# Indoor patrol and reception robot

**What and for whom**
- A wheeled humanoid service robot of child's height, with torso, head and two arms.
- For operators of offices, clinics and halls: it greets visitors by day and patrols at night.

**Volume and cost**
- 50 a year.
- Parts and assembly: €12,000 each at most.

**Size and mass**
- At most 1,250 mm high, and 750 mm wide and long, to pass 800 mm doors.
- Turns on the spot inside a 1,000 mm circle.
- At most 80 kg.

**Driving**
- Moves forwards, sideways and diagonally without turning its body.
- 6 km/h; ramps of 15°; 10 mm door sills with all wheels on the floor.
- 48 V system, 6 hours of mixed duty a charge.
- Stops before a stair edge from full speed.

**Head and arms**
- Head turns 80° to each side; face goes from 15° below level to 20° above.
- Arms gesture only. No payload.

**Loads**
- 3 kg of customer's sensors on the chassis.
- A person's 150 N: down on head or base corner, or backwards on the chest at 740 mm height, without tipping.
- 100 N sideways at an arm's end.
- 750 N knock at one wheel.

**Charging dock (existing)**
- Two flat contacts at the tail, 30 × 40 mm, centres 60 mm apart and 205 mm above the floor, 15 A. The dock presses each with 20 N.

**Environment and safety**
- Indoors; spilled drinks from above; no IP rating.
- Emergency stop; holds itself on the ramp when power fails.
- Gaps that close as the wheel units move keep 25 mm for fingers (ISO 13854).

**Service**
- Battery or wheel changed on site with hand tools, torso left on.

## Design

## What the limits ask of each wheel
I size the drives for 80 kg. On 15°, each of four 240 mm wheels needs 80 × 9.81 × sin 15° × 0.12 / 4 = 6.1 N m, plus about 0.4 for rolling. The chest push tips with 150 × 0.74 = 111 N m. A light robot resists this worst: 60 kg on a 410 mm wheelbase gives 60 × 9.81 × 0.205 = 121 N m. So wheelbase and track are 410, and the battery lies low.

## Going sideways over a sill

| Choice | Option | Verdict |
|---|---|---|
| Base | Two driven wheels and castors | Cannot go sideways |
| | Mecanum wheels | Sideways, a 30 mm roller at a 10 mm sill needs 2.8 times its load as push; friction gives under 1 |
| | **Four steered, driven wheels** | The full tyre meets every sill; eight drives are the price |
| Floor contact | Rigid frame | One wheel lifts on a sill |
| | One rocking axle | Sideways, the support ends 102 mm from the middle, not 205: a push of 82 N on the chest tips it |
| | **Four sprung slides** | All corners keep supporting the body |
| Steering drive | Servo on the axis | Blocks the wheel's leads |
| | **Servo beside it, with gears** | Leaves a hollow spindle for them |

## Wheel, fork and spindle
A bought hub motor brings tyre, encoder and spring-applied brake. Four brakes hold 4 × 16 / 0.12 = 533 N; the ramp pulls with 203 N. The axle sits in open slots of two 10 mm fork cheeks, so the wheel drops out downward.

The steering axis passes through the contact patch. The spindle turns in two 6005 bearings, 54 mm apart. A 750 N knock at the floor loads the lower one with 750 × 355 / 54 = 4.9 kN, against a static rating near 6.5 kN. The spindle, 25 outside and 16 inside, sees 226 N m / 1,277 mm³ = 177 MPa. Ordered quenched and tempered, 42CrMo4 of this size yields at 650 MPa, a wide margin for the notch at the bearing seat.

Gears of 17 and 51 teeth, module 1.5, follow a 50:1 servo. The peak torque puts 20 / 0.03825 = 523 N on a tooth, about 100 MPa in the pinion; its flanks see about 270 MPa in use, where tempered steel bears 700, so I leave the teeth unhardened.

The wheel's 2.2 mm leads run up the spindle. A quarter turn needs 140 × 2.2 / 4 = 77 mm of straight lead, and 88 for the range finder's 2.5 mm one; there are at least 115.

## Ten millimetres of travel
Each steering housing slides on two 16 mm rods in PTFE-lined bushes, between opposed springs of 8.5 N/mm. A 10 mm sill under one wheel asks 10 / 4 = 2.5 mm at each corner. The chest push changes each wheel's load by 111 / 0.41 / 2 = 135 N, or 8 mm of the 10. The customer's 3 kg sinks the body 0.4 mm, so no height adjustment is needed. The knock, at worst from ahead or the side, puts about 2,100 N or 12 MPa on a bush rated for 140. There is no separate damper; the bushes' friction must do, as the sill test has to show.

## A head that people lean on
The worm drive of the tilt cannot be pushed back. A hand's 150 N, 140 mm in front of the axis, makes 21 N m. Two slip hubs therefore give way at 5 N m together, and 8 mm pins at 50 mm radius take the rest. A hollow neck lets the leads through.

The arms only gesture, so each has one powered joint and a fixed elbow. This saves cost.

| Axis | Needs, N m | Rated / peak, N m |
|---|---|---|
| Wheel | 6.5 on the ramp | 8 / 16 |
| Steering, standing | 0.8 × 196 N × 0.0185 m = 2.9 | 10 / 20 |
| Shoulder | 1.1 kg (estimate) × 9.81 × 0.15 m = 1.6 | 6 / 12 |
| Head pan | 0.03 kg m² × 5.2 rad/s² = 0.16 | 1.5 / 3 |
| Head tilt | 2 kg (estimate) × 9.81 × 0.02 m = 0.4 | 3 / 5 |

One bearing cartridge serves both shoulders and the neck.

## Fifty robots, but two hundred pods
Cost settles the covers. Those that repeat give 100 to 400 shots a year for each family, enough to consider moulds. Nose and tail are one moulding. The other covers are smaller or used only once, so they are sintered, without tools.

| Pieces | Material | Process and what it asks |
|---|---|---|
| Pods, collars, fenders, nose, tail | ASA | Injection moulding: 3 mm walls, draft, leaning shut-offs |
| Torso, arm, head and belly covers | PA12 | Powder printing: play at joints |
| Steering housing, fork crown | 6061-T6 | Milling from two sides |
| Spindle, steering gears | 42CrMo4 | Turning; hobbing |
| Shafts, cartridges, spacers | 6061-T6 | Turning |
| Chassis plate; deck | S235; 6061-T6 | 6 mm, laser-cut, holes drilled in a jig |
| Fork cheeks, ribs, shoulder plates | 6061-T6 | Laser cutting |
| Battery tray, bridge, head frame | 5052-H32 | Laser cutting, bending |
| Column | 6063-T6 | Sawn 40 × 40 section |
| Guide rods | Hardened shaft steel | Turned ends, ground to 15.96 |

The column carries the chest push with 150 × 0.331 = 50 N m, only 6 MPa.

## Power, leads and eyes
The 48 V, 20 Ah pack holds 960 Wh: 160 W on average for six hours. With all motors at peak the robot draws 38.5 A, under a 40 A main fuse. Motors, drives, computer, scanner, cameras and converters are bought; the two circuit boards are our own. The stop button cuts the motors through both contactor and drives, and the brakes fall in.

Each pod carries a range finder, 272 high and dipping 20°. The middle of its view meets the floor 710 mm ahead of the tyre. Stopping takes 550, and reacting 95.

## Building and opening it
Rods and bridge go on the chassis plate first. Four corner units, finished on the bench, drop onto the rods; the deck closes them. Torso frame and head follow, then covers and arms. Each rod pair settles on its bushes before its screws are tightened.

Six belly screws, one plug and six tray screws free the battery downward. A wheel needs its pod halves off, then two nuts, two torque-arm screws and a plug.

## Check against the brief

| Target | Verdict |
|---|---|
| Height 1,250 | Met: 1,113 |
| Width, length 750 | Met: about 650 each at most, at any steering angle |
| 1,000 circle | Met: about 840 with arms raised |
| 80 kg | To be weighed: the budget is 60; the pieces add up to an estimated 69 before ballast |
| All directions; 6 km/h | Met: ±90° steering; 150 rpm gives 6.8 km/h |
| Ramp, and holding on it | Met by calculation |
| 10 mm sills | Travel suffices; to be tested |
| 48 V; 6 hours | 48 V met; the hours to be tested: they need an average draw under 160 W |
| Stair edge | To be tested: 645 needed, 710 seen |
| Head | Met: ±90°; 17° down, 23° up. For an 80° turn a single 6 mm harness would ask 140 × 6 × 80 / 360 = 187 mm of straight lead, and the neck gives about 157. So two leads of 3 mm run side by side, one for 12 V and one for data: 140 × 3 × 80 / 360 = 93. The tilt motor's 4 mm lead asks 124 of its 164 |
| 3 kg of sensors | Missed in part: springs and deck bear them, but the deck has no spare threads for them, and the covers over it leave hardly any room. It needs tapped holes clear of its own units, and the covers need sealed openings for posts that carry the sensors outside. Their places have to be worked out with the customer, clear of the back's air inlet and of the way the back cover slides off |
| Leaning and pushing | Missed for now: at 60 kg only 12 N stays on each front wheel, and the body's lean on its springs takes part of that. Ballast low in the chassis must raise this, to 77 kg at most beside the sensors: 77 × 9.81 × 0.205 = 155 N m against 111. Lean and springs have to be worked out again for it, and tipping and covers tested. Down on the head, a hand stays inside the wheels; on a base corner it is at most 60 outside: 150 × 0.06 = 9 N m against 121 |
| 100 N sideways at arm | Met by calculation: 22 MPa in the shaft, and 100 × 194 / 235 = 83 MPa in the arm's 8 mm plate beside its slot, where 6061-T6 yields at 240; covers to be tested |
| 750 N knock | To be tested; bearing, spindle and bushes hold by calculation |
| Dock | Missed in part: size, spacing and height fit at mid travel, and the brakes outdo the dock's 40 N. But a fuse bears only about 0.8 of its rating for long, so 15 A ask for a 20 A fuse, not the model's 15. The contacts also lie 325 − 199 = 126 inside the rear tyres' ends; the customer must say whether the dock reaches them. Screw heads would stand 2.2 proud of each flat contact, so M4 studs brazed into the contacts' backs hold them |
| Spills | Foam tape and sealant in the top seams; to be tested |
| Emergency stop | Latching button on the back; circuit to be tested, and a stop from full speed too: it drops all brakes, as a power failure does. Once the rear wheels lift, only the front brakes pull, with 2 × 16 / 0.12 = 267 N. That tips 60 kg only if its centre of mass lies above 121 / 267 = 0.45 m |
| Finger gaps | Missed in part. Met by calculation between pods and frame: 25. A turned pod's rim reaches 322, and 332 at full bump, where a fender edge at 335 would leave 3. So fender and nose end at 358 within 97 + 25 = 122 of the steering axis. A belly scalloped at 122 too would leave a steered tyre 11 at full bump. It is scalloped at 137, with its lower edge rounded at 8: from the wheel's centre to that rounding's, less both radii, √(146.5² + 46²) − 120.4 − 8 = 25. The battery keeps 1.3 from the belly's wall. Missed between each steering housing and the chassis plate: past the pod a finger reaches this gap of 291 − 271 = 20, which closes to 10 at full droop, and to nothing at the rods' buffers. A guard must keep fingers out of it; its shape has to be worked out, 25 clear of the turning pod |
| Service | Met; for either job the robot stands on blocks |
| €12,000 | Not costed, which must be done before release, moulds included; served by shared mouldings, one cartridge design, simple arms and bought drives |

Further weak spots stay open. A forward pull of 100 N at an arm's end asks 31 N m of a servo that peaks at 12, and no slip hub protects it; the shoulder needs one. In diagonal travel one leading pod looks backward, and its neighbour's view must cover its track. The stair test must prove this diagonally too, and just short of sideways, where the two tracks lie farthest apart: nearly 410, against 410 × sin 45° = 290. If the view falls short, each pod needs a second range finder that looks the other way. The wheel arches are open from below, so what the tyres throw up has to be tested.

The model below doesn't yet have the ballast, nor the threads and openings for the customer's sensors, nor the finger guards under the steering housings, nor the 20 A fuse and the shoulders' slip hubs. I hold back its release until these are worked out and made, and every test left open above is passed, the stair test diagonally and nearly sideways too.

design.py (build123d, millimetres) builds the pieces and their assembly, and ends with product, the parts list, where each made piece names the folder of its shop programs. Its other words: bodies: what moves as one, the first standing still; joins: how the copies of a body hold; joints: a tree, each at 0 in the pose drawn; stops: copies that meet at the end of a range; couples: gears, screws, belts and cables; rolls: how it runs on the floor; springs: their two ends; cables: drawn only; order: each copy with the way it comes from, and how far; show: about six seconds of the product at work; along: threaded on before the wire is fixed; carries: the load of its use; yearly: how many are made in a year; spec: the ratings, loads, sizes and flows of such a product; drives: what moves each axis; tools: tool points with their payload. Part 1 of 5:

FILE: design.py
"""Humanoid patrol robot on four steered, sprung and driven wheels. It faces -y; its left is +x."""

import math
from bisect import bisect
from collections import namedtuple
from functools import cache
from itertools import accumulate

from build123d import *


X, Y, Z = Vector(1, 0, 0), Vector(0, 1, 0), Vector(0, 0, 1)
CUT, KEEP = Mode.SUBTRACT, Mode.INTERSECT
WALL, SEAM, LEAD = 3, 0.5, 0.5  # cover wall, gap each side of a seam, lead-in chamfer
BONDED, PRINTED, STRETCH = 0.1, 0.4, 0.975  # play of a sensor that is bonded into a drilled hole; more play in a sintered piece; a rubber bore over its seat
DRAFT = 0.02  # of moulded faces, a little over one degree
SHUT_OFF = 0.06  # the lean of a moulded edge at which cavity and core shut on each other, a little over three degrees
INSIDE_R, OUTSIDE_R = WALL / 2, WALL / 2 + WALL  # where moulded walls meet
ROOT_R = 0.8  # of a post behind a painted skin: small, so that the skin doesn't sink
PITCH = {3: 0.5, 4: 0.7, 5: 0.8, 6: 1, 8: 1.25, 12: 1.75}
CLEAR = {3: 3.4, 4: 4.5, 5: 5.5, 6: 6.6, 8: 9}
PILOT, BOSS_D, WELL_D = 2.8, 7.5, 9.5  # for 3.5 thread-forming screws; a well takes an M4 head

# A hole: its mouth, its way, its size, the depth of its full diameter, the depth of its thread, whether it is reamed or blind, and the pitch of a fine thread.
Drilled = namedtuple("Drilled", "at along d depth tap ream blind fine", defaults=(0, False, False, 0))


def pitch_of(hole):
    return hole.fine or PITCH[hole.d]


def polar(r, angles):
    return [(r * math.cos(math.radians(a)), r * math.sin(math.radians(a))) for a in angles]


def both(*points):
    """The points and their mirror images across x = 0."""
    return [(s * x, y) for x, y in points for s in (1, -1)]


def four(x, y):
    return [(x, y), (-x, y), (-x, -y), (x, -y)]


def down(points, z, d, depth, **kind):
    return [Drilled(Vector(x, y, z), -Z, d, depth, **kind) for x, y in points]


def up(points, z, d, depth, **kind):
    return [Drilled(Vector(x, y, z), Z, d, depth, **kind) for x, y in points]


DIAGONALS, SQUARELY = (45, 135, 225, 315), (0, 90, 180, 270)

# Wheel and fork: x runs outward along the axle.
TRACK = 410  # and the wheelbase
TYRE_D, TYRE_W, RIM_D, HUB_W, TREADS = 240, 74, 188, 86, 36
AXLE_Z = TYRE_D / 2
TYRE_BED = 178  # the tyre is bonded to this bed, between the rim's flanges
AXLE_D, AXLE_FLATS, AXLE_THREAD, AXLE_STUD, AXLE_WASHER = 17, 10, 12, 16, (24, 13, 2.5)
TORQUE_ARM_T, TORQUE_ARM_L, TORQUE_ARM_ENDS = 3, 26, (28, 14)  # its thickness, from the axle to its screw, and the width of its ends
STATOR_D, STATOR_W, STATOR_TEETH = 156, 30, 27
BRAKE_D, BRAKE_X, BRAKE_NECK_D = 94, (-50, -31), 68  # the brake lies in a dish of the wheel's side cover
HUB_SOCKET, SOCKET_THREAD, SOCKET_L, WHEEL_PLUG = (-60, 42, 32), (16, 0.75), 8, (19, 50)  # the brake carries the wheel's M16 socket, beside the cheek and open upward
CHEEK_T, CHEEK_W, CHEEK_OUT, CHEEK_IN = 10, 52, 48, -68
CROWN_Z, CROWN_T, CROWN_W, REBATE = 246, 14, 72, 2
CROWN_SLOT, CROWN_FLOOR = 16, 2  # the cables' channel, and its floor over the tyre
CROWN_WAY, CROWN_PORT = (CHEEK_IN + 3, CROWN_SLOT / 2), (CHEEK_IN + 3, -40)  # along the axle: the channel to the spindle, and its opening beside the wheel
P_CLIP, FORK_CLIP_Z = (12, 10, 2), 92  # a P-clip's reach, width and foot; the one on the cheek's edge, above the axle
CHEEK_H = CROWN_Z + REBATE - AXLE_Z
CHEEK_SCREWS, POD_SCREWS = (-17, 0, 17), (45, 92)  # across the cheek; above the axle
CHEEK_MIDS = (CHEEK_OUT + CHEEK_T / 2, CHEEK_IN - CHEEK_T / 2)
CHEEK_HOLES = ([Drilled(Vector(x, CHEEK_H, CHEEK_T / 2), -Y, 5, 20, tap=15, blind=True) for x in CHEEK_SCREWS]
               + [Drilled(Vector(-CHEEK_W / 2, FORK_CLIP_Z, CHEEK_T / 2), X, 4, 12, tap=9, blind=True)]
               + down([(0, y) for y in POD_SCREWS], CHEEK_T, 4, CHEEK_T, tap=CHEEK_T) + down([(0, TORQUE_ARM_L)], CHEEK_T, 5, CHEEK_T, tap=CHEEK_T))

# Steering unit: x runs along the diagonal toward the robot's middle
STEER_MODULE, STEER_TEETH, STEER_PINION_TEETH, BACKLASH = 1.5, 51, 17, 0.08
STEER_CENTRES = STEER_MODULE * (STEER_TEETH + STEER_PINION_TEETH) / 2
SPINDLE_Z, FLANGE_D, FLANGE_T, FLANGE_PCD, GEAR_T, GEAR_SEAT, SPINDLE_BORE = 258, 54, 10, 43, 12, 31, 16
GEAR_Z = SPINDLE_Z + FLANGE_T
HOUSING_Z, HOUSING_H, TOWER_R, FLOOR_T, SERVO_FLOOR = 291, 70, 32, 4, 15
HOUSING_TOP = HOUSING_Z + HOUSING_H
B6005, B6805, B6003, B688 = (25, 32, 47, 12), (25, 28.8, 37, 7), (17, 22.8, 35, 10), (8, 10.6, 16, 5)  # bore, inner ring, outside, width
B688_FLANGE = (18, 1)
STEER_SPACER = HOUSING_H - FLOOR_T - 2 * B6005[3]
TOWER_MOUTH, CAP_T, CAP_R, CAP_FLAT = 41, 4, 28, 15
POD_SWEEP, FINGER = 97, 25  # the radius that a pod's corners sweep, and the gap of ISO 13854 that the frame keeps from it
POD_WAY = (76, POD_SWEEP + FINGER, 56)  # the pod's rim turns in this groove, a finger's gap under its roof: inner and outer radius, depth
SERVO_D, SERVO_L, SERVO_PILOT, SERVO_SHAFT, SERVO_REACH, SERVO_POCKET = 42, 105, B6003[2], 10, 32, 45  # one bore takes the servo's pilot and the pinion's bearing
SERVO_EAR_V, SERVO_EAR_W, SERVO_EAR_T = 26, 12, 6  # its flange has two ears, whose screws go in from above
KEY_W, KEY_TO = 3, 6.4  # DIN 6885 key 3 x 3 h9 on a 10 shaft
KEYWAY_W = KEY_W + 0.04  # D10, the standard's sliding fit
PINION_Z, PINION_T, PINION_HUB_D, PINION_L = 267, 14, 20, 36
PINION_SEAT, PINION_JOURNAL = 26.5, B6003[0] + 0.01  # from here up the pinion is a journal, pressed into its own bearing
PINION_MOUTH, PINION_LIP = 31, 2  # the pinion passes through this lip; its bearing floats, clear of the lip and of the servo's pilot
STOP_R, PIN_D, PIN_L, PIN_IN, GEAR_PIN_L = 31, 6, 20, 11, 18
LIMIT_PITCH, LIMIT_L, LIMIT_THREAD, LIMIT_TAP, LIMIT_GAP = 0.5, 26, 20, 12, 1  # the limit switches have the fine thread M5 x 0.5, and a lock nut
# A gear pin trips its limit switch at 92 degrees of steering, and meets its stop pin at 109; a spanner passes between that pin and the switch's nut.
GEAR_PINS, STOP_PINS, LIMITS = polar(STOP_R, (150, -150)), polar(STOP_R, (30, -30)), polar(STOP_R, (53, -53))
LIMIT_Z = GEAR_Z + GEAR_PIN_L + LIMIT_GAP
GEAR_SCREWS, CAP_SCREWS, COLLAR_SCREWS = polar(FLANGE_PCD / 2, SQUARELY), polar(CAP_R, (80, 180, 280)), polar(CAP_R - 1, (120, 240))
GEAR_DOWEL_ANGLE, GEAR_DOWEL = 45, (4, 20)  # a diamond pin clocks the gear on the spindle's flange, and leaves the centring to its seat
GEAR_DOWELS = polar(FLANGE_PCD / 2, (GEAR_DOWEL_ANGLE,))
SERVO_SCREWS = [(STEER_CENTRES, s * SERVO_EAR_V) for s in (1, -1)]
SEAT_1, SEAT_2, SPINDLE_L = HOUSING_Z + FLOOR_T - SPINDLE_Z, HOUSING_TOP - SPINDLE_Z, 114
LOWER_SEAT, UPPER_SEAT = B6005[0] + 0.01, B6005[0] - 0.02  # k5, and g6 above it: only the last 12 of the spindle's way in are a press
# Turned pieces are listed as (diameter, z) along the outside and along the bore.
SPINDLE_OUT = [(FLANGE_D - 1.05, 0), (FLANGE_D - 0.05, LEAD), (FLANGE_D - 0.05, FLANGE_T - LEAD), (FLANGE_D - 1.05, FLANGE_T), (GEAR_SEAT - 0.03, FLANGE_T), (GEAR_SEAT - 0.03, SEAT_1 - LEAD),
               (GEAR_SEAT - 1.03, SEAT_1), (LOWER_SEAT, SEAT_1), (LOWER_SEAT, SEAT_1 + B6005[3]), (UPPER_SEAT, SEAT_1 + B6005[3] + 1), (UPPER_SEAT, SPINDLE_L - 1), (23, SPINDLE_L)]
SPINDLE_THREAD, SPINDLE_RELIEF = (25, 1.5), (22.6, SEAT_2 - 3, SEAT_2)
LINER_D, LINER_BORE, LINER_L, LINER_FLANGE_D, LINER_FLANGE_T = SPINDLE_BORE + 0.08, 12, 12, 20, 2  # a bush in each mouth of the spindle keeps the leads off the steel
LINER_OUT = [(LINER_FLANGE_D - 1, 0), (LINER_FLANGE_D, LEAD), (LINER_FLANGE_D, LINER_FLANGE_T), (LINER_D, LINER_FLANGE_T), (LINER_D, LINER_L - 1), (LINER_D - 1, LINER_L)]
LINER_IN = [(LINER_BORE + 4, 0), (LINER_BORE + 1, 1.5), (LINER_BORE, 3.5), (LINER_BORE, LINER_L - 1), (LINER_BORE + 1, LINER_L)]
SPINDLE_IN = [(LINER_FLANGE_D + 2, 0), (LINER_FLANGE_D + 1, LEAD), (LINER_FLANGE_D + 1, LINER_FLANGE_T), (SPINDLE_BORE + 1, LINER_FLANGE_T), (SPINDLE_BORE, LINER_FLANGE_T + LEAD),
              (SPINDLE_BORE, SPINDLE_L - 1), (SPINDLE_BORE + 2, SPINDLE_L)]
SPINDLE_HOLES = up(GEAR_SCREWS, 0, CLEAR[5], FLANGE_T) + up(GEAR_DOWELS, 0, GEAR_DOWEL[0], FLANGE_T, ream=True)
STEER_GEAR_HOLES = down(GEAR_SCREWS, GEAR_T, 5, GEAR_T, tap=GEAR_T) + down(GEAR_PINS, GEAR_T, PIN_D, GEAR_T, ream=True) + down(GEAR_DOWELS, GEAR_T, GEAR_DOWEL[0], GEAR_T, ream=True)
STEER_PINION_HOLES = [Drilled(Vector(0, PINION_HUB_D / 2, (PINION_T + PINION_SEAT) / 2), -Y, 4, 7.5, tap=7)]
CAP_HOLES = down(COLLAR_SCREWS, CAP_T, 3, CAP_T, tap=CAP_T)
CROWN_TOP, CROWN_SCREWS, GUARD_SCREWS = CROWN_Z + CROWN_T, [(x, y) for x in CHEEK_MIDS for y in CHEEK_SCREWS], both((24, CROWN_T / 2))
CROWN_HOLES = down(CROWN_SCREWS + polar(FLANGE_PCD / 2, DIAGONALS), CROWN_T, CLEAR[5], CROWN_T)
CROWN_THREADS = [Drilled(Vector(x, s * CROWN_W / 2, z), -s * Y, 4, 12, tap=9, blind=True) for s in (1, -1) for x, z in GUARD_SCREWS]
GUARD_T, GUARD_D, GUARD_TOP, GUARD_EYE, GUARD_SEAM = 2, 137, HOUSING_Z - 1.5, FLANGE_D + PRINTED, 0.1  # its floor closes round the spindle's flange, within the crown's width
GUARD_LUG, GUARD_RIBS, GUARD_RIB_W = (30, CROWN_Z + 1), (15, 45, 135, 165), 5  # half width and lower edge of its lug; the ribs carry the ring that fills the pod's mouth
RING_R, RING_Z, RING_T = POD_WAY[0] + 2.5, 302, 2.5  # the ring's round eye keeps the same narrow gap to collar and housing at any steering angle
COUNTERBORE_D, COUNTERBORE = 10, 5


def in_plan(u, v):
    """A point of a steering unit, as its distances from the robot's two middle planes."""
    return TRACK / 2 - (u + v) / 2 ** 0.5, TRACK / 2 - (u - v) / 2 ** 0.5


# Suspension
# The wheel stands 1.6 bush spacings from its rods. A knock of 750 N on the tyre puts 1,700 N, 10 MPa, on the worst bush, which bears 140.
# Each corner is held between two opposed springs of 8.5 N/mm, so its travel lasts for 170 N of load change: a full stop asks 83, a 15 degree ramp 66, a push of 150 N on the chest 135.
# The bushes' friction damps them: 20 N, and a quarter of any change of load.
TRAVEL, GUIDE_U, GUIDE_V, GUIDE_D, GUIDE_BOSS_R, GUIDE_H, GUIDE_STEP = 10, 132, 30, 16, 13, 95, 118
GUIDES, GUIDE_TOP = [(GUIDE_U, GUIDE_V), (GUIDE_U, -GUIDE_V)], HOUSING_Z + GUIDE_H
BUSH_D, BUSH_L, BUSH_FLANGE_D, BUSH_FLANGE_T = 18, 12, 24, 1  # ISO 3547
ROD_D = GUIDE_D - 0.04  # ISO 3547 bushes close to their nominal bore as they are pressed in, so the running clearance is ground off the rod
SPIGOT_D, SPIGOT_L, SPIGOT_PLAY = 10, 4, 0.08  # the play lets a pair of rods settle on the housing's bushes before their screws are tightened
SPRING_D, SPRING_WIRE, SPRING_COILS, SPRING_FREE, SPRING_L, REBOUND_L = 26, 3, 8, 75, 54, 63  # both are the same spring; the upper one is squeezed further, by the corner's 76 N
SPRING_U, SPRING_POCKET, SPRING_BOSS_R, SPRING_PEG = 139, 27.5, 17, (19, 5.3, 6)
HOUSING_TOP_HOLES = down(CAP_SCREWS, HOUSING_H, 4, 14, tap=10, blind=True) + down(LIMITS, HOUSING_H, 6, HOUSING_H - LIMIT_TAP, blind=True)
HOUSING_FOOT_HOLES = (up(SERVO_SCREWS, 0, 5, SERVO_FLOOR, tap=SERVO_FLOOR) + up(LIMITS, 0, 5, LIMIT_TAP, tap=LIMIT_TAP, fine=LIMIT_PITCH)
                      + up(STOP_PINS, 0, PIN_D, PIN_IN + 3, ream=True, blind=True))
GUIDE_BORES = down(GUIDES, GUIDE_H, BUSH_D, GUIDE_H, ream=True) + up(GUIDES, 0, BUSH_D, BUSH_L, ream=True)

# Chassis
PLATE_Z, PLATE_T, PLATE_X, PLATE_Y, PLATE_SCALLOP, PLATE_WINDOW = 265, 6, 163, 185, POD_SWEEP + FINGER, (156, 304)
PLATE_SLOT, PLATE_SLOT_X = (80, 20), 112  # lightens each side, and lets air up to its wheel drive
PLATE_TOP, DECK_Z, DECK_T = PLATE_Z + PLATE_T, 403, 6
DECK_TOP, GUIDE_L = DECK_Z + DECK_T, DECK_Z - PLATE_TOP
SPRING_Z, REBOUND_Z = DECK_Z - SPRING_L, PLATE_TOP + REBOUND_L  # the floors of the housing's two pockets
BUMP_L, DROOP_L = (gap - BUSH_FLANGE_T - TRAVEL for gap in (DECK_Z - GUIDE_TOP, HOUSING_Z - PLATE_TOP))
HORN_TIP = -12  # over each steering unit the deck forks into two horns, which carry the fender; the servo rises between them, and a driver passes to its screws
HORN = [(74, 41), (STEER_CENTRES, 45), (HORN_TIP, 35), (HORN_TIP, 19), (STEER_CENTRES - 10, 23), (STEER_CENTRES - 3, 30), (STEER_CENTRES + 5, 30), (STEER_CENTRES + 24, 10)]
DECK_CORNER = [(98, 204), (114, 182), *[in_plan(u, v) for u, v in HORN], *[in_plan(u, -v) for u, v in HORN[::-1]], (134, 70)]
DECK_WINDOWS = [(55, 0, 44, 36), (-55, 0, 44, 36), (0, 72, 130, 44), (0, -72, 130, 44)]
RODS, SPRING_SEATS = [p for guide in GUIDES for p in four(*in_plan(*guide))], four(*in_plan(SPRING_U, 0))
BATTERY, BATTERY_Z, PAD, PAD_GAP, PADS = (150, 300, 130), 176, (20, 180, 6), 4, both((60, 0))  # the foam is squeezed by a third
BATTERY_PLUG, BATTERY_PLUG_AT, PLUG_NOSE, PLUG_PLAY = (40, 18, 21), (-46, 240), 12, 0.2  # on the pack's rear face, under the chassis plate
PLUG_WAYS = {"plus": (-12, 0, 6.5), "minus": (11, 0, 6.5), "charge": (0, 3, 4), "CAN": (0, -4, 2.5)}  # place and size of each lead in it
HAT_T, HAT_R, HAT_IN, HAT_OUT, HAT_L, HAT_CORNER = 2, 2, 76, 99, 210, 13  # battery tray and electronics bridge; their corners are cut for the springs
BRIDGE_Z = BATTERY_Z + BATTERY[2] + PAD_GAP
TRAY_SCREWS, BRIDGE_SCREWS, HAT_HOLE = both((91, -90), (91, 0), (91, 90)), four(91, 60), 6
HAT_SCREWS = TRAY_SCREWS + BRIDGE_SCREWS  # each hat has both sets of holes, so that no screw's tip meets the other hat
BOARD, BOARD_T, BOARD_Y, STANDOFF_D, STANDOFF_L = (136, 96), 1.6, 54, 4.2, 10
BOARD_HOLES = four(BOARD[0] / 2 - 5, BOARD[1] / 2 - 5) + both((24, 0))
STANDOFFS = [(x, y + s * BOARD_Y) for s in (1, -1) for x, y in BOARD_HOLES]
BOARD_Z = BRIDGE_Z + STANDOFF_L
# Bought units on feet: body size, their two screws, and where they stand.
Unit = namedtuple("Unit", "size screws places")
FOOT_T = 3
WHEEL_DRIVE = Unit((32, 140, 92), [(23, 50), (-23, -50)], [(131, 0), (-131, 0)])
CONTACTOR = Unit((46, 28, 58), [(30, 0), (-30, 0)], [(42, 169)])
MAIN_FUSE = Unit((46, 22, 30), [(30, 0), (-30, 0)], [(-42, 169)])
FUSE_BLOCK = Unit((100, 26, 34), [(57, 0), (-57, 0)], [(0, -169)])
RELEASE_BATTERY = Unit((22, 110, 48), [(0, 62), (0, -62)], [(106, 0)])
CONVERTER = Unit((68, 62, 32), [(0, 38), (0, -38)], [(40, -150), (-40, -150)])
SAFETY_RELAY = Unit((46, 62, 36), [(0, 38), (0, -38)], [(48, 150)])
ROUTER = Unit((80, 62, 24), [(0, 38), (0, -38)], [(-34, 150)])
IMU = Unit((22, 22, 14), [(18, 0), (-18, 0)], [(0, -35)])
ON_PLATE, ON_DECK = (WHEEL_DRIVE, CONTACTOR, MAIN_FUSE, FUSE_BLOCK), (CONVERTER, SAFETY_RELAY, ROUTER, IMU, RELEASE_BATTERY)


def feet(*units):
    return [(x + a, y + b) for unit in units for x, y in unit.places for a, b in unit.screws]


BELLY_SCREWS, NOSE_WELLS, FENDER_SCREWS = [(131, 30), (0, 169)], [(86, 36), (84, 90)], [(131, 30, 413), (131, 160, 431)]
TAB_WIDTHS, TAB_T = (16, 22), 4  # under the fender's screws, which only tie it to the nose
FENDER_FEET, FENDER_FOOT = [(-5, 27), (-5, -27), (62, 33), (40, -32), (100, -26)], (12, 8)  # it stands on the horns: places in the steering unit; outside and bore
CATCH_T, CATCH_Z, CATCH_SCREWS = 3, DECK_Z - 1, [(u, s * v) for u, v in ((-19, 28), (-36, 17)) for s in (1, -1)]  # and a catch reaches under their tips, so that it bears lifting too
CATCH_HALF = [(-16, 12), (HORN_TIP + 8, 19), (HORN_TIP + 8, 36), (-23, 36), (-41, 21), (-41, 12), (-31, 12)]
BOND = (-11, -100)  # the screw that ties the frame to the supply's minus
WHEEL_CLIP, HARNESS_CLIP = (126, 44), (-14, 27)  # their screws
HOLDER_SCREWS = both((23, 160), (23, 178))  # of the charging contacts' holder
BELLY_POINTS, NOSE_POINTS = four(*BELLY_SCREWS[0]) + [BELLY_SCREWS[1], (0, -BELLY_SCREWS[1][1])], [p for xy in NOSE_WELLS for p in four(*xy)]
COLUMN, COLUMN_R, COLUMN_BORE, PORTS = 40, 2, 28, four(14, 14)
PLATE_HOLES = (down(RODS, PLATE_T, SPIGOT_D, PLATE_T, ream=True) + down(HAT_SCREWS + SPRING_SEATS, PLATE_T, 5, PLATE_T, tap=PLATE_T)
               + down(feet(*ON_PLATE) + BELLY_POINTS + HOLDER_SCREWS, PLATE_T, 4, PLATE_T, tap=PLATE_T))
DECK_HOLES = (up(RODS, 0, SPIGOT_D, DECK_T, ream=True) + up(SPRING_SEATS, 0, 5, DECK_T, tap=DECK_T)
              + down(feet(*ON_DECK) + NOSE_POINTS + four(*WHEEL_CLIP) + [BOND], DECK_T, 4, DECK_T, tap=DECK_T))
GUIDE_HOLES = down([(0, 0)], GUIDE_L + SPIGOT_L, 6, 22, tap=17, blind=True) + up([(0, 0)], -SPIGOT_L, 6, 22, tap=17, blind=True)
GUIDE_OUT = [(SPIGOT_D - SPIGOT_PLAY - 1, -SPIGOT_L), (SPIGOT_D - SPIGOT_PLAY, LEAD - SPIGOT_L), (SPIGOT_D - SPIGOT_PLAY, 0), (ROD_D - 1, 0), (ROD_D, LEAD)]
GUIDE_OUT += [(d, GUIDE_L - z) for d, z in reversed(GUIDE_OUT)]

# Torso frame and shoulders
SHOULDER_Z = 722
SIDE_T, SIDE, SIDE_X, SIDE_SCREW_Y, BOX_T = 8, 70, 104, 28, 6
SIDE_OUT, BOX_Z, LID_Z = SIDE_X + SIDE_T, SHOULDER_Z - SIDE / 2 - BOX_T, SHOULDER_Z + SIDE / 2
LID_TOP, LID_FRONT, COLUMN_L = LID_Z + BOX_T, 68, BOX_Z - DECK_TOP
BOX_SCREWS = four(SIDE_X + SIDE_T / 2, SIDE_SCREW_Y)
RIB_T, RIB_W, RIB_Z, RIB_H, RIB_BOLTS, RIB_WINDOW = 4, 208, 484, 168, (494, 642), (50, 568, 30, 80)
FLANK_SCREWS, SCANNER_SCREWS, BACK_SCREWS = both((96, 502)), both((58, 622)), both((96, 502), (96, 630))
COMPUTER, COMPUTER_Z, COMPUTER_SCREWS = (132, 112, 48), 568, four(74, 40)
RIB_HOLES = down([(x, z - RIB_Z) for x, z in BACK_SCREWS + SCANNER_SCREWS + [(x, COMPUTER_Z + z) for x, z in COMPUTER_SCREWS]], RIB_T, 4, RIB_T, tap=RIB_T)
COLUMN_HOLES = (down(PORTS, COLUMN_L, 6, 22, tap=17) + up(PORTS, 0, 6, 22, tap=17)
                + [Drilled(Vector(0, -COLUMN / 2, z - DECK_TOP), Y, CLEAR[5], COLUMN) for z in RIB_BOLTS])
# One bearing cartridge serves both shoulders and the neck
CUP_D, CUP_L, CUP_DEPTH, CUP_FLANGE_D, CUP_FLANGE_T, CUP_MOUTH = 46, 32, 30, 66, 6, 35  # a circlip needs 34.2 while it is spread
CUP_SCREWS, CUP_SPACER = polar(28, DIAGONALS), CUP_DEPTH - 2 * B6805[3]
CUP_DOWELS, CUP_DOWEL = polar(28, (0, 180)), (4, 12)  # in the neck, a round dowel and a diamond pin hold the centre distance of the pan gears
CUP_OUT = [(CUP_FLANGE_D - 1, 0), (CUP_FLANGE_D, LEAD), (CUP_FLANGE_D, CUP_FLANGE_T - LEAD), (CUP_FLANGE_D - 1, CUP_FLANGE_T), (CUP_D, CUP_FLANGE_T), (CUP_D, CUP_L - LEAD), (CUP_D - 1, CUP_L)]
CUP_IN = [(B6805[2] + 1, 0), (B6805[2], LEAD), (B6805[2], CUP_DEPTH), (CUP_MOUTH, CUP_DEPTH), (CUP_MOUTH, CUP_L)]
CUP_HOLES = up(CUP_SCREWS, 0, 4, CUP_FLANGE_T, tap=CUP_FLANGE_T) + up(CUP_DOWELS, 0, CUP_DOWEL[0], CUP_FLANGE_T, ream=True)
SIDE_HOLES = ([Drilled(Vector(x, s * SIDE / 2, SIDE_T / 2), -s * Y, 4, 14, tap=11.5, blind=True) for x in (SIDE_SCREW_Y, -SIDE_SCREW_Y) for s in (1, -1)]
              + down(CUP_SCREWS, SIDE_T, CLEAR[4], SIDE_T))
CLIP_D, CLIP_T, CLIP_W, CLIP_LAND, SHOULDER_D = 23.9, 1.2, 1.3, 5, 28  # DIN 471 groove for a 25 shaft
ARM_SERVO_L, ARM_SERVO_FLANGE = 78, (52, 6)
BONE_X, BONE_T, BONE_W, BONE_L, BONE_PILOT, ARM_SHAFT_D, ARM_SHAFT_BORE, KEYED_L = 232, 8, 40, 282, 18, 36, 14, 24
ARM_SHAFT_L, ARM_SCREWS, CORE_SCREWS, BONE_SLOT = BONE_X - SIDE_OUT, polar(13, DIAGONALS), both((11, -72)), (-178, 150, 18)
ARM_SHAFT_OUT = [(24, -CLIP_LAND), (25, LEAD - CLIP_LAND), (25, CUP_DEPTH), (SHOULDER_D, CUP_DEPTH), (SHOULDER_D, CUP_L + 2), (ARM_SHAFT_D - 1, CUP_L + 2), (ARM_SHAFT_D, CUP_L + 2 + LEAD),
                 (ARM_SHAFT_D, ARM_SHAFT_L - LEAD), (ARM_SHAFT_D - 1, ARM_SHAFT_L), (BONE_PILOT - 0.04, ARM_SHAFT_L), (BONE_PILOT - 0.04, ARM_SHAFT_L + 2.5), (BONE_PILOT - 1.04, ARM_SHAFT_L + 3)]
ARM_SHAFT_IN = [(SERVO_SHAFT + 1, -CLIP_LAND), (SERVO_SHAFT, LEAD - CLIP_LAND), (SERVO_SHAFT, KEYED_L), (ARM_SHAFT_BORE, KEYED_L), (ARM_SHAFT_BORE, ARM_SHAFT_L + 3)]
ARM_SHAFT_CLIP = (CLIP_D, -CLIP_W, 0)
ARM_SHAFT_HOLES = down(ARM_SCREWS, ARM_SHAFT_L, 4, 14, tap=10, blind=True)
BONE_HOLES = (up([(0, 0)], 0, BONE_PILOT, BONE_T, ream=True) + down(ARM_SCREWS, BONE_T, CLEAR[4], BONE_T) + down(CORE_SCREWS, BONE_T, 4, BONE_T)
              + [Drilled(Vector(0, -BONE_L, BONE_T / 2), Y, 4, 15, tap=11, blind=True)])

# Neck
PAN_MODULE, PAN_TEETH, PAN_PINION_TEETH, PAN_GEAR_Z, PAN_GEAR_T = 1, 72, 24, 771, 8
PAN_CENTRES = PAN_MODULE * (PAN_TEETH + PAN_PINION_TEETH) / 2
PAN_MOTOR_D, PAN_MOTOR_L, PAN_PILOT, PAN_SHAFT, PAN_HUB_D, PAN_HUB = 28, 66, 14, 6, 15, 6
PAN_SCREWS, SLEEVE_SCREWS = [(x, y - PAN_CENTRES) for x, y in polar(11, DIAGONALS)], both((30, 0))
PAN_STOPS, PAN_LUG = polar(50, (-22, 202)), (16, 47, 767)  # the sleeve's lug (width, inner face, lower end) meets these pins at 100 degrees
NECK_FLANGE_D, NECK_FLANGE_T, NECK_BORE, POST_BORE, POST_L = 50, 5, 15, 18, 84
NECK_SEAT = PAN_GEAR_Z + PAN_GEAR_T - LID_Z
POST_Z = LID_Z + NECK_SEAT + NECK_FLANGE_T
NECK_JOURNAL = B6805[0] - 0.02  # a sliding fit: the finished head goes into its bearings, and comes out, by hand
NECK_OUT = [(NECK_JOURNAL - 1, -CUP_DEPTH - CLIP_LAND), (NECK_JOURNAL, LEAD - CUP_DEPTH - CLIP_LAND), (NECK_JOURNAL, 0), (SHOULDER_D - 0.03, 0), (SHOULDER_D - 0.03, NECK_SEAT), (NECK_FLANGE_D, NECK_SEAT), (NECK_FLANGE_D, NECK_SEAT + NECK_FLANGE_T),
            (POST_BORE - 0.06, NECK_SEAT + NECK_FLANGE_T), (POST_BORE - 0.06, NECK_SEAT + NECK_FLANGE_T + 2.5), (POST_BORE - 1.06, NECK_SEAT + NECK_FLANGE_T + 3)]
NECK_IN = [(NECK_BORE + 2, NECK_OUT[0][1]), (NECK_BORE, NECK_OUT[0][1] + 1), (NECK_BORE, NECK_OUT[-1][1])]
NECK_CLIP = (CLIP_D, -CUP_DEPTH - CLIP_W, -CUP_DEPTH)
NECK_HOLES = down(PORTS, NECK_SEAT + NECK_FLANGE_T, CLEAR[4], NECK_FLANGE_T)
PAN_GEAR_HOLES = down(PORTS, PAN_GEAR_T, CLEAR[4], PAN_GEAR_T) + down(SLEEVE_SCREWS, PAN_GEAR_T, 4, PAN_GEAR_T)
PAN_PINION_HOLES = [Drilled(Vector(0, -PAN_HUB_D / 2, PAN_HUB / 2), Y, 3, 6.5, tap=6)]
LID_HOLES = (down(PAN_SCREWS, BOX_T, CLEAR[3], BOX_T) + down(BOX_SCREWS + CUP_SCREWS, BOX_T, CLEAR[4], BOX_T) + down(PAN_STOPS, BOX_T, PIN_D, BOX_T, ream=True)
             + up([(0, -PAN_CENTRES)], 0, PAN_PILOT, BOX_T, ream=True) + down(CUP_DOWELS, BOX_T, CUP_DOWEL[0], BOX_T, ream=True))
BOX_HOLES = down(BOX_SCREWS, BOX_T, CLEAR[4], BOX_T) + down([HARNESS_CLIP], BOX_T, 4, BOX_T, tap=BOX_T)

# Head: drawn looking level, about the tilt axis through its ears.
HEAD_Z, HEAD_R, HEAD_FLAT, HEAD_NOD = 942, 129, 121, 12  # it stands nodding by 12 degrees
EAR_R, EAR_BOSS_R, EAR_T, EAR_SCREW_Y, SPEAKER = 67, 65, 28, 42, (50, 14)
RIM_Z, RIM_SLOPE = 40, 21
RIM = Plane((0, 0, RIM_Z), X, (0, math.sin(math.radians(RIM_SLOPE)), math.cos(math.radians(RIM_SLOPE))))
VISOR_T, VISOR_FRAME, VISOR_CORNER = 2, 6, 20
VISOR_BENDS, VISOR_FLAT, VISOR_TAIL = ((238, 17), (49, 63)), 3, 14  # inside radius and angle from the middle outward; the flat between them; the straight end
FACE_ROWS = [(-127.5, 20, 20, 2), (-122, 42, 42, 2), (-112, 64, 64, 2), (-95, 87, 87, 2), (-64, 111, 112, 2.1), (-40, 116, 123, 2.5), (-18, 117, 128, 2.9), (0, 117, 129, 3.1)]  # height, half width, depth, fullness
MIC_SLITS = (-56, -63, -70)
NECK_D, NECK_Z, TONGUE_W, TONGUE_Y, HEAD_GAP = 106, 782, 60, 90, 2
SLOT_W, SLOT_Y = COLUMN + 3, (-62, 74)  # the neck's way through the head
YOKE_T, YOKE_W, YOKE_L, YOKE_SCREWS, WORM_SCREWS = 6, 44, 102, both((13, -90)), [(14, 14), (-14, -14)]
TILT_PIN, TILT_PIN_R, TILT_RANGE, TILT_OVERRUN = (8, 24), 50, (-5, 35), 1  # a pin in each yoke cheek stops the head a degree past its range
YOKE_CLIP, CLIP_LUG_W, CLIP_LUG_R = (-42, -26), 16, 3  # the screw of the harness's clip, from the tilt axis; the width of its lug, and the radius at the lug's root
YOKE_HOLES = (down([(0, 0)], YOKE_T, B688[2], YOKE_T, ream=True) + down([(0, -TILT_PIN_R)], YOKE_T, TILT_PIN[0], YOKE_T, ream=True) + down(YOKE_SCREWS + WORM_SCREWS, YOKE_T, CLEAR[4], YOKE_T)
              + down([YOKE_CLIP], YOKE_T, 4, YOKE_T, tap=YOKE_T))
POST_HOLES = (up([(0, 0)], 0, POST_BORE, POST_L, ream=True) + up(PORTS, 0, 4, 18, tap=14, blind=True)
              + [Drilled(Vector(s * COLUMN / 2, y, HEAD_Z + z - POST_Z), -s * X, 4, 12, tap=8, blind=True) for y, z in YOKE_SCREWS for s in (1, -1)])
TILT_SHAFT, TILT_SHAFT_L, TILT_BEARING_X, TILT_SPACER = 8, 116, COLUMN / 2 + YOKE_T + B688_FLANGE[1], (10, 8.1, 2)
TILT_KEY, TILT_KEY_AT, TILT_KEYWAY = (2, 20), 1, (2.8, 5)  # DIN 6885 key 2 x 2: its start in the hub, and the floors of both keyways from the axis
# A slip hub on each end of the shaft grips a head cheek. Together they give way at 5 N m, under the worm's 6, and leave a hand's load to the stop pins
HUB_X, HUB_D, HUB_L, HUB_FLANGE, HUB_SPIGOT, HUB_THREAD, HUB_NUT_L, HUB_LINING = TILT_BEARING_X + TILT_SPACER[2], 30, 31, 10.5, 21, (20, 1), 14, 2
HUB_HOLES = [Drilled(Vector(HUB_D / 2, 0, 4.5), -X, 4, HUB_D / 2 - TILT_KEYWAY[1] + 1, tap=HUB_D / 2 - TILT_KEYWAY[1] + 1)]
CLINCH = (7.9, 2, 5.4, 0.9)  # a self-clinching nut M4: its body and its shank
HEAD_CHEEK_T, HEAD_CHEEK_X, HEAD_FLANGE_X, HEAD_SCREW_X = 3, HUB_X + HUB_FLANGE, 66, 57  # the head cheeks, whose flanges take the face in front and the helmet and skull behind
FRONT_FLANGE, REAR_FLANGE, HEAD_CHEEK_TOP, HEAD_CHEEK_HEEL, FLANGE_LAND, HEAD_CHEEK_WINDOW = (-62, 0), (-32, -4), (12, 22), 32, 16, (-44, -28, 32)  # heights of the flanges; corners over and under the hub
CARRIER_T, CARRIER_Y, CARRIER_TOP, CARRIER_TAB, CARRIER_SCREWS = 2, 78, 84, 46, both((HEAD_SCREW_X, -8), (HEAD_SCREW_X, -24))
CARRIER_FACE = CARRIER_Y + CARRIER_T
DISPLAY, DISPLAY_Z, DISPLAY_SCREWS, VISOR_CAMERA_Z, CAMERA_SCREWS = (168, 60, 7), 36, four(34, 18), 76, both((10, 0))
HARNESS_D, HARNESS_LIFT = 6, 4.5  # the head's harness, and the height of its middle over a clip's seat
HEAD_CLIP, PILLAR_FLATS, PILLAR_L = (-46, DISPLAY_Z - P_CLIP[0]), 7, HEAD_CHEEK_X - HARNESS_LIFT  # a pillar on the right head cheek holds the harness's last clip in line with the display's socket
PILLAR_HOLES = down([(0, 0)], PILLAR_L, 4, 10, tap=10) + up([(0, 0)], 0, 4, 10, tap=10)
FACE_SCREWS, SKULL_SCREWS, HELMET_SCREWS, HELMET_TAB_Y = both((HEAD_SCREW_X, -39), (HEAD_SCREW_X, -54)), both((72, -70)), both((HEAD_SCREW_X, -18)), 102
HELMET_POST_Y = HELMET_TAB_Y - 12
HELMET_SIDE_SCREW = (98, 14, 46)  # behind each ear
HELMET_CAMERA_H, HELMET_CAMERA_D = 66, 24
CREST_RIB, CREST_RIB_H = [(7, -92), (19, 30)], 2  # two ribs on the crest run together toward the camera: the ends of one, and its height
HELMET_LAMPS, LAMP_D = [(18, -66), (38, -54), (58, -38)], 8  # height over the rim, and place along it

# Skins, as rows: place along the body, from and to across it, from and to in depth, fullness, widest line.
UPRIGHT = Plane((0, 0, 0), Z, Y)
LYING = Plane((0, 0, 0), Z, X)
POD_ROWS = [(z, -y, y, inner, outer, n, 0) for z, y, inner, outer, n in [(64, 16, -60, 66, 3), (72, 32, -66, 71, 3), (90, 50, -76, 77, 3), (120, 66, -84, 82, 3.2), (170, 79, -85, 86, 3.3), (220, 83.5, -85, 87, 3.3), (340, 83.5, -85, 87, 3.1)]]
POD_NOTCH, POD_NOTCH_Z, POD_RIM, POD_STEP, BRAKE_BOSS = 48, 240, (310, 322), (6, 26), (78, 102)
EYES, EYE_Z, EYE_D, EYE_L = (17, 38), 272, 11, 9
EYE_DIP = 20  # degrees: the middle of the eyes' field meets the floor in the tyre's track, 710 ahead of the tyre; a stop from full speed takes 550, and 95 to react
COLLAR_OUT = [(152, 285), (151, 311), (146, 316), (106, 321), (89.6, 330), (88, HOUSING_TOP + CAP_T + WALL)]  # its skirt overlaps the gear guard
COLLAR_IN = [(146, 285), (145.1, 310), (143, 313), (104, 318), (83.6, 328.5), (82, HOUSING_TOP + CAP_T), (44, HOUSING_TOP + CAP_T), (44, HOUSING_TOP + CAP_T + WALL)]
COLLAR_GAP = [(CAP_FLAT, 42.5), (37, 37), (120, 37)]  # half of it, at the collar's top; it widens at the neck, whose wall so ends square
BASE_TOP, NOSE_X, NOSE_R = 470, 122, 10
NOSE_CHIN, NOSE_BROW, NOSE_CREST, NOSE_JAW, NOSE_TEMPLE = (57, -310, 290), (60, -296, 407), (96, -178, BASE_TOP), (NOSE_X, -210, 317), (NOSE_X, -200, 424)
NOSE_EDGE = [(56, 290), (74, 322), (NOSE_X + 1, 331)]
NOSE_SONAR_Z, LAMP_Y, LAMP = 368, -238, (54, 24)
NOSE_OPENING, NOSE_RELIEF, NOSE_GATE = (74, 62), (RIB_W / 2 + 2, 22), 88  # under the torso; the relief lets the cover lift past the ribs
COAMING, COAMING_H, GATE_PAD_D = (1, 3), 3, 6  # a rim from so far to so far round that opening turns water away; the sprue is cut off a pad as high
TAPE_T, FELT = 1.5, (3, 2)  # the foam tape in the seams is squeezed by a third; width and thickness of the felt round the neck
FENDER_RISE = 1.5  # degrees, so that its tip has draft
FENDER_WAY = Plane((0, 0, 0), *(way.rotate(Axis.Y, -FENDER_RISE).rotate(Axis.Z, -45) for way in (X, Z)))
FENDER_ROWS = [(u, -half, half, low, high, n, 308) for u, half, low, high, n in [(119, 79, 227, 457, 3.5), (189, 75.5, 225, 452, 3.5), (244, 71.5, 224, 442, 3.8), (289, 64.5, 222, 430, 4.3), (314, 55.5, 222, 425, 4.4),
                                                                                 (334, 42.5, 227, 418, 4.3), (344, 31.5, 238, 411, 4.1), (350, 21, 255, 403, 4)]]
SKIRT_ROWS = [(-30, -178, 178, 200, 466, 2.7, 300), (60, -178, 178, 200, 466, 2.7, 300), (135, -186, 186, 200, 466, 2.7, 300)]
FENDER_EDGE, SKIRT_EDGE, FENDER_SONAR_Z = (335, 358), (314, 70, 100), 390  # the fender's edge beside the pod's arch and over it
SONAR_D, SONAR_BEZEL, SONAR_L, PANEL_HOLE = 19, 25, 15, 22
BELLY_Z, BELLY_X, BELLY_Y, BELLY_SCALLOP, BELLY_RIM, APRON_Z = 168, 168, 206, PLATE_SCALLOP + 15, PLATE_Z - 12, (330, 312)  # a steered tyre keeps a finger's gap from the belly at full bump
CONTACT, CONTACT_X, CONTACT_Z, CONTACT_STUDS, CONTACT_STUD_L = (30, 40, 2), 30, 205, [(0, 14), (0, -14)], 12
CONTACT_SLEEVE, CONTACT_WASHER = (8, 4.3, WALL), (12, 4.3, 1)  # plate, sleeve, washer, lug and nut are clamped metal on metal, and the wall only lies between them
HOLDER, HOLDER_Y, HOLDER_RIM, HOLDER_WEB, HOLDER_FOOT = (100, 50), 197, 3.5, (12, 16), (30, 154, 5)  # its face; its webs, from and to in x; its feet's outer edge, front edge and thickness
WAIST_TOP, CHEST_FOOT, CHEST_TOP, PAD_X = 559, 642, 790, 155
TRUNK_ROWS = [(z, -x, x, front, back, (4.2, 4.2), 0) for z, x, front, back in [(BASE_TOP + SEAM, 113, -74, 104), (500, 115, -73, 105), (560, 119, -72, 106), (620, 124, -72, 106), (660, 123, -72, 104)]]
WAIST_ROWS = [(BASE_TOP + SEAM, -98, 98, -182, 0, (2.5, 3), -62), (500, -89, 89, -179, 0, (2.5, 2.7), -62), (WAIST_TOP, -85, 85, -177, 0, (2.5, 2.5), -62)]
CHEST_ROWS = [(z, -x, x, front, back, (4.2, 3.1), 0) for z, x, front, back in [(CHEST_FOOT, 130, -191, 111), (700, 134, -189, 113), (741, 133, -184, 111), (751, 132, -176, 109), (764, 129, -146, 104), (779, 120, -104, 88), (CHEST_TOP, 100, -66, 66)]]
PAD_ROWS = [(x, low, high, -y, y, 3, 0) for x, low, high, y in [(84, 700, 780, 40), (104, 668, 798, 62), (122, 653, 800, 62), (137, 653, 778, 54), (150, 658, 769, 49), (PAD_X, 666, 763, 44)]]
RIDGE_ROWS = [(14, 98, 124, 762, 795, 2.4), (50, 90, 126, 752, 793, 2.4), (90, 86, 122, 740, 779, 2.4), (125, 80, 113, 730, 765, 2.4), (150, 70, 92, 725, 750, 2.4)]  # forward from the seam
SCANNER_Z, SCANNER_W, SCANNER_Y, SCANNER_BACK, SCANNER_TOP, BRACKET_T = WAIST_TOP + 2, 160, -173, -77, 640, 3
LIDAR_D, LIDAR_H, LIDAR_Y, LIDAR_SCREWS = 64, 56, -122, polar(22, (30, 150, 270))
LIDAR_LEAD, LEAD_HOLE = (0, 590), 22  # the scanner's lead is moulded on; its RJ45 plug passes this hole, and a slit grommet closes it
STRAP_W, STRAP_H, STRAP_SPLAY = 26, 2.5, 1.03  # a raised strap runs from under the chest down to each flank screw
BUTTON_Z, BUTTON_D = 701, 34
STOP_Z, RELEASE_Z, FAN, FAN_Z, FAN_Y = 720, 672, (60, 15), 568, 91  # on the back: stop button, brake release button and fan
ARM_TOP, ARM_HUB_D, ARM_HUB_X, ELBOW_Z, CUFF_Z, ARM_END = 783, 75, 157, 556, 437, 416
CORE_ROWS = [(ELBOW_Z, 208, 274, -35, 35, 3.2), (610, 206, 275, -37, 37, 3.2), (680, 199, 275, -39, 39, 3.2), (ARM_TOP, 195, 275, -39, 39, 3.2)]
EPAULETTE_ROWS = [(622, 178, 302, -49, 49, 3.2), (690, 177, 296, -49, 49, 3.2), (760, 176, 286, -47, 47, 3.2), (ARM_TOP, 176, 282, -45, 45, 3.2)]
EPAULETTE_EDGE = [(196, 790), (196, 690), (207, 657), (278, 625), (310, 629)]
LUG_X, LUG_Z, LUG_T, HOOK_Z, HOOK_W, HOOK_DROP = 284, 672, 7, 757, 12, 8  # the epaulette hangs on a hook and is screwed to a lug
FOREARM_ROWS = [(CUFF_Z, 203, 303, -45, 45, 3.2), (490, 201, 297, -45, 45, 3.2), (545, 202, 286, -42, 42, 3.2), (592, 202, 280, -41, 41, 3.2)]
FOREARM_EDGE = [(190, 570), (266, 570), (274, 590), (310, 590)]

CAP_ROWS = [(ARM_END, 217, 289, -31, 31, 3.2), (ARM_END + 6, 211, 295, -37, 37, 3.2), (CUFF_Z, 205, 301, -43, 43, 3.2)]
HELMET_ROWS = [(SEAM, -121, 121, -153, 142, (2.2, 3.5), 5), (12, -118, 118, -140, 138, (2.2, 3.1), 5), (30, -112, 112, -124, 128, (2.1, 2.6), 5), (47, -103, 103, -112, 116, (2, 2.3), 5),
               (82, -75, 75, -81, 86, 2, 5), (104, -46, 46, -48, 55, 2, 5), (115, -14, 14, -12, 20, 2, 5)]
CREST_ROWS = [(-104, -18, 18, 20, 84, 3, 50), (-80, -26, 26, 20, 103, 2.8, 55), (-40, -40, 40, 20, 122, 2.8, 65), (5, -47, 47, 20, 133, 2.8, 70), (45, -41, 41, 20, 124, 2.8, 65), (76, -20, 20, 20, 82, 2.8, 50)]


def section(x, y0, y1, z0, z1, n, mid, lean):
    """The outline across X at x: y0 to y1 wide at height mid, z0 to z1 high. n: 2 an ellipse, 3 full, 6 nearly square; (above, below) if they differ.
    lean: the draft to each side of mid."""
    y, half, edges = (y0 + y1) / 2, (y1 - y0) / 2, []
    for high, power in zip((z1 - mid, z0 - mid), n):
        turns = [k * math.pi / 400 for k in range(401)]
        rise = [abs(math.sin(t)) ** (2 / power) if 0 < k < 400 else 0 for k, t in enumerate(turns)]
        fine = [(y + (half - lean * abs(high) * r) * math.copysign(abs(math.cos(t)) ** (2 / power), math.cos(t)), mid + high * r) for t, r in zip(turns, rise)]
        run = [0, *accumulate(math.dist(a, b) for a, b in zip(fine, fine[1:]))]
        spots = [(bisect(run, s := run[-1] * k / 12) - 1, s) for k in range(1, 12)]
        points = [fine[0], *([a + (b - a) * (s - run[i]) / (run[i + 1] - run[i]) for a, b in zip(fine[i], fine[i + 1])] for i, s in spots), fine[-1]]
        ways = [Vector(0, -lean * abs(high), way * high).normalized() * (run[-1] / 12) for way in (1, -1)]
        edges.append(Edge.make_spline([Vector(x, *p) for p in points], ways, parameters=list(range(13)), scale=False))
    return Wire(edges)


def even(rows, count):
    """Rows at even steps, on curves that pass through the given ones and never overshoot them."""
    steps = [math.hypot(b[0] - a[0], max(abs(v - u) for u, v in zip(a[1:5], b[1:5]))) for a, b in zip(rows, rows[1:])]
    rates = [[(v - u) / h for u, v in zip(a, b)] for a, b, h in zip(rows, rows[1:], steps)]
    slopes = [rates[0], *([2 * p * q / (p + q) if p * q > 0 else 0 for p, q in zip(a, b)] for a, b in zip(rates, rates[1:])), rates[-1]]
    out = []
    for i in range(count):
        s, k = i * sum(steps) / (count - 1), 0
        while k < len(steps) - 1 and s > steps[k]:
            s, k = s - steps[k], k + 1
        t, h = s / steps[k], steps[k]
        out.append([(1 + 2 * t) * (1 - t) ** 2 * a + t * (1 - t) ** 2 * h * p + t * t * (3 - 2 * t) * b + t * t * (t - 1) * h * q for a, b, p, q in zip(rows[k], rows[k + 1], slopes[k], slopes[k + 1])])
    return out


def body(rows, wall=0, shut=(False, False), at=UPRIGHT, lean=0):
    """A smooth solid through the rows. With wall: the room inside it, which stops short of a shut end and runs past an open one."""
    rows = [[*r[:5], *(r[5] if isinstance(r[5], tuple) else (r[5], r[5])), r[6] if len(r) > 6 else (r[3] + r[4]) / 2] for r in rows]
    count = min(3 * len(rows), 20)
    if wall:
        rows = even(rows, 80)
        slope = lambda k, i: (rows[min(k + 1, 79)][i] - rows[max(k - 1, 0)][i]) / (rows[min(k + 1, 79)][0] - rows[max(k - 1, 0)][0])
        rows = [[r[0], *(r[i] + wall * math.hypot(1, slope(k, i)) * (1 if i % 2 else -1) for i in range(1, 5)), *r[5:]] for k, r in enumerate(rows)]
        first, last = rows[0][0] + (wall if shut[0] else -1), rows[-1][0] - (wall if shut[1] else -1)
        rows = [r for r in rows if first <= r[0] <= last]
        rows[0][0], rows[-1][0] = first, last
    return Solid.make_loft([at * section(*r[:5], r[5:7], r[7], lean) for r in even(rows, count)])


def on_skin(solid, start, along):
    """The plane that touches the solid where a line from start meets it; its z points out."""
    point, normal = min(solid.find_intersection_points(Axis(start, along)), key=lambda hit: (hit[0] - Vector(start)).length)
    return Plane(point, z_dir=normal if normal.dot(Vector(along)) < 0 else -normal)


def rod(d, start, along, length):
    return Solid.make_cylinder(d / 2, length, Plane(start, z_dir=along))


def cone(d, start, along, length):
    """A rod that grows by the draft."""
    return Solid.make_cone(d / 2, d / 2 + DRAFT * length, length, Plane(start, z_dir=along))


def pegs(d, starts, along, length, mode=Mode.ADD):
    add([rod(d, start, along, length) for start in starts], mode=mode)


def slab(xs, ys, zs):
    return Solid.make_box(*(abs(b - a) for a, b in (xs, ys, zs)), Plane((min(xs), min(ys), min(zs))))


def flared(xs, ys, start, end):
    """A slab that grows by the draft from one height to another."""
    outline = lambda z, g: Wire.make_polygon([(xs[0] - g, ys[0] - g, z), (xs[1] + g, ys[0] - g, z), (xs[1] + g, ys[1] + g, z), (xs[0] - g, ys[1] + g, z)])
    return Solid.make_loft([outline(start, 0), outline(end, DRAFT * abs(end - start))], ruled=True)


def prism(points, plane, start, end, radius=0, mode=Mode.ADD):
    """A polygon on the plane, extruded from start to end along its normal."""
    with BuildSketch(plane.offset(start)) as outline:
        with BuildLine():
            FilletPolyline(points, radius=radius, close=True) if radius else Polyline(points, close=True)
        make_face()
    extrude(outline.sketch, end - start, dir=plane.z_dir, mode=mode)


def turn(outside, inside=None, axis=Axis.Z, mode=Mode.ADD):
    """Revolves (diameter, place) points about Z or X; without a bore the piece is solid."""
    points = [(d / 2, z) for d, z in outside + (inside or [(0, outside[0][1]), (0, outside[-1][1])])[::-1]]
    with BuildSketch(Plane.XZ) as half:
        with BuildLine():
            Polyline(points if axis == Axis.Z else [p[::-1] for p in points], close=True)
        make_face()
    revolve(half.sketch, axis, mode=mode)


def groove(d, start, end):
    turn([(d + 10, start), (d + 10, end)], [(d, start), (d, end)], mode=CUT)


def broken(d, length, edge=LEAD, start=0):
    """A diameter with both edges chamfered; a negative edge gives a bore."""
    return [(d - 2 * edge, start), (d, start + abs(edge)), (d, start + length - abs(edge)), (d - 2 * edge, start + length)]


def drill(holes):
    """Plain, reamed and tapped holes; a thread is drawn at its major diameter."""
    tools = []
    for hole in holes:
        core = hole.d - pitch_of(hole) if hole.tap else hole.d
        tool = rod(core, hole.at, hole.along, hole.depth)
        if hole.tap:
            tool += rod(hole.d, hole.at, hole.along, hole.tap)
        if hole.ream:
            tool += Solid.make_cone(hole.d / 2 + LEAD, hole.d / 2, LEAD, Plane(hole.at, z_dir=hole.along))
        if hole.blind:
            tool += Solid.make_cone(core / 2, 0, 0.3 * core, Plane(hole.at + hole.along * hole.depth, z_dir=hole.along))
        tools.append(tool)
    add(tools, mode=CUT)


def bosses(starts, along, outer, d=BOSS_D, length=200):
    """Posts that run from their starts to the middle of a cover's wall."""
    add([cone(d, start, along, length) & outer for start in starts])


def pilot_pin(mouth, along, d=PILOT, length=25):
    """The cored hole of a moulded post."""
    return Solid.make_cone(d / 2, (d - DRAFT * length) / 2, length, Plane(mouth, z_dir=along))


def wells(seats, along, outer, hole=CLEAR[4], length=200):
    """Screw wells that open toward along; each floor stands on its seat."""
    bosses(seats, along, outer, WELL_D + 4, length)
    add([cone(WELL_D, Vector(seat) + along * WALL, along, length) for seat in seats], mode=CUT)
    pegs(hole, seats, along, WALL, CUT)


def panel_seat(plane, hole, face, thick=5):
    """A flat pad in a curved wall, with the hole for a sensor, lamp or switch."""
    add(rod(face + 3, plane.origin - plane.z_dir * 0.6, -plane.z_dir, thick - 0.6) + rod(face, plane.origin, -plane.z_dir, 1))
    add([rod(face, plane.origin, plane.z_dir, 5), rod(hole, plane.origin + plane.z_dir, -plane.z_dir, 20)], mode=CUT)


def spot_face(plane, face):
    """Two flats in a wall and the hole between them, for a switch and its nut."""
    add(rod(face, plane.origin - plane.z_dir, -plane.z_dir, WALL - 1))
    add([rod(face, plane.origin, plane.z_dir, 5), rod(PANEL_HOLE + PRINTED, plane.origin + plane.z_dir, -plane.z_dir, 2 * WALL)], mode=CUT)


def through(plane, d):
    """A hole that is drilled through a cover's wall after moulding."""
    return Drilled(plane.origin + plane.z_dir * 4, -plane.z_dir, d, 4 * WALL)


def finished(moulding, holes):
    with BuildPart() as cover:
        add(moulding)
        drill(holes)
    return cover.part


def teeth(module, count, start, end):
    """Cuts 20 degree involute teeth in a blank; one tooth lies on +x."""
    pitch = module * count / 2
    base, tip, root = pitch * math.cos(math.radians(20)), pitch + module, pitch - 1.25 * module
    involute = lambda r: math.tan(a := math.acos(min(base / r, 1))) - a
    half = lambda r: (math.pi * module / 2 - BACKLASH) / (2 * pitch) + involute(pitch) - involute(r)
    at = lambda r, a: (r * math.cos(a), r * math.sin(a))
    low, gap = max(base, root), math.pi / count
    radii = [low + (tip + 0.2 - low) * k / 4 for k in range(5)]
    with BuildSketch(Plane.XY.offset(start)) as gaps:
        with BuildLine():
            for side in (1, -1):
                Spline([at(r, gap + side * (gap - half(r))) for r in radii])
                if low > root:
                    Line(at(root, gap + side * (gap - half(low))), at(low, gap + side * (gap - half(low))))
            for r, edge in ((root, low), (radii[-1], radii[-1])):
                ThreePointArc(at(r, half(edge)), at(r, gap), at(r, 2 * gap - half(edge)))
        make_face()
    one = extrude(gaps.sketch, end - start, dir=Z, mode=Mode.PRIVATE)
    add([one.rotate(Axis.Z, 360 * k / count) for k in range(count)], mode=CUT)


def folded(points, thickness, radius):
    """The section of a sheet whose middle runs through the points, with square bends of that inside radius."""
    with BuildSketch(Plane.XY) as strip:
        with BuildLine():
            path = FilletPolyline(points, radius=radius + thickness / 2)
        trace(path, line_width=thickness)
    return strip.sketch


# ---------------------------------------------------------------- covers of the base, which repeat in each robot: moulded in ASA; the white ones are painted
FRONT = Plane.XZ  # sketches of (x, z); its normal is -y
LEAN = 1.5 * DRAFT  # of the skins, at the mould's parting
POD_WELLS = {s: [(x + s * CHEEK_T, 0, AXLE_Z + z) for z in POD_SCREWS] for s, x in ((1, CHEEK_OUT), (-1, CHEEK_IN))}


@cache
def pod_body(wall=0):
    """A wheel's pod, with the boss over the brake."""
    d, x = BRAKE_BOSS
    with BuildPart() as boss:
        turn([(d - 12 - 0.8 * wall, wall - x), (d - 2 * wall, 6 + 0.4 * wall - x), (d + 2 - 2 * wall, wall - POD_NOTCH - 2)], axis=Axis.X)
    with BuildPart() as pod:
        add([body(POD_ROWS, wall, at=LYING, lean=LEAN), boss.part.moved(Pos(0, 0, AXLE_Z))])
        for kind, radius in ((GeomType.BSPLINE, INSIDE_R + wall), (GeomType.CIRCLE, OUTSIDE_R - wall)):  # the boss's root, then its edges
            fillet(pod.edges().filter_by(kind).filter_by(lambda edge: edge.is_closed), radius)
    return pod.part


@cache
def pod_openings():
    """The notch for the tyre, and the stepped rim."""
    notch = [(POD_NOTCH + 60, 16), (POD_NOTCH, 80), (POD_NOTCH, POD_NOTCH_Z)]
    with BuildPart() as openings:
        prism(notch + [(0, POD_NOTCH_Z + SHUT_OFF * POD_NOTCH)] + [(-x, z) for x, z in notch[::-1]], FRONT, -130, 130, 4)
        prism([(-140, POD_RIM[0]), (0, POD_RIM[0]), (POD_STEP[0], POD_RIM[0] + SHUT_OFF * POD_STEP[0]), (POD_STEP[1], POD_RIM[1]), (140, POD_RIM[1]), (140, 380), (-140, 380)], FRONT, -130, 130, 8)
    return openings.solids()


@cache
def pod_half(side):
    with BuildPart() as half:
        add(pod_body())
        add(pod_body(WALL), mode=CUT)
        add(pod_openings(), mode=CUT)
        split(bisect_by=Plane((side * SEAM, 0, 0), z_dir=side * X))
        wells(POD_WELLS[side], side * X, pod_body(WALL / 2))
    return half.part


@cache
def eye_seat(way):
    """Where the range finder looks out of the pod, along the tyre's track toward way * y and down at the floor."""
    skin = on_skin(pod_body(), (sum(EYES) / 2, way * 200, EYE_Z), -way * Y)
    return Plane(skin.origin, way * X, (way * Y).rotate(Axis.X, -way * EYE_DIP))
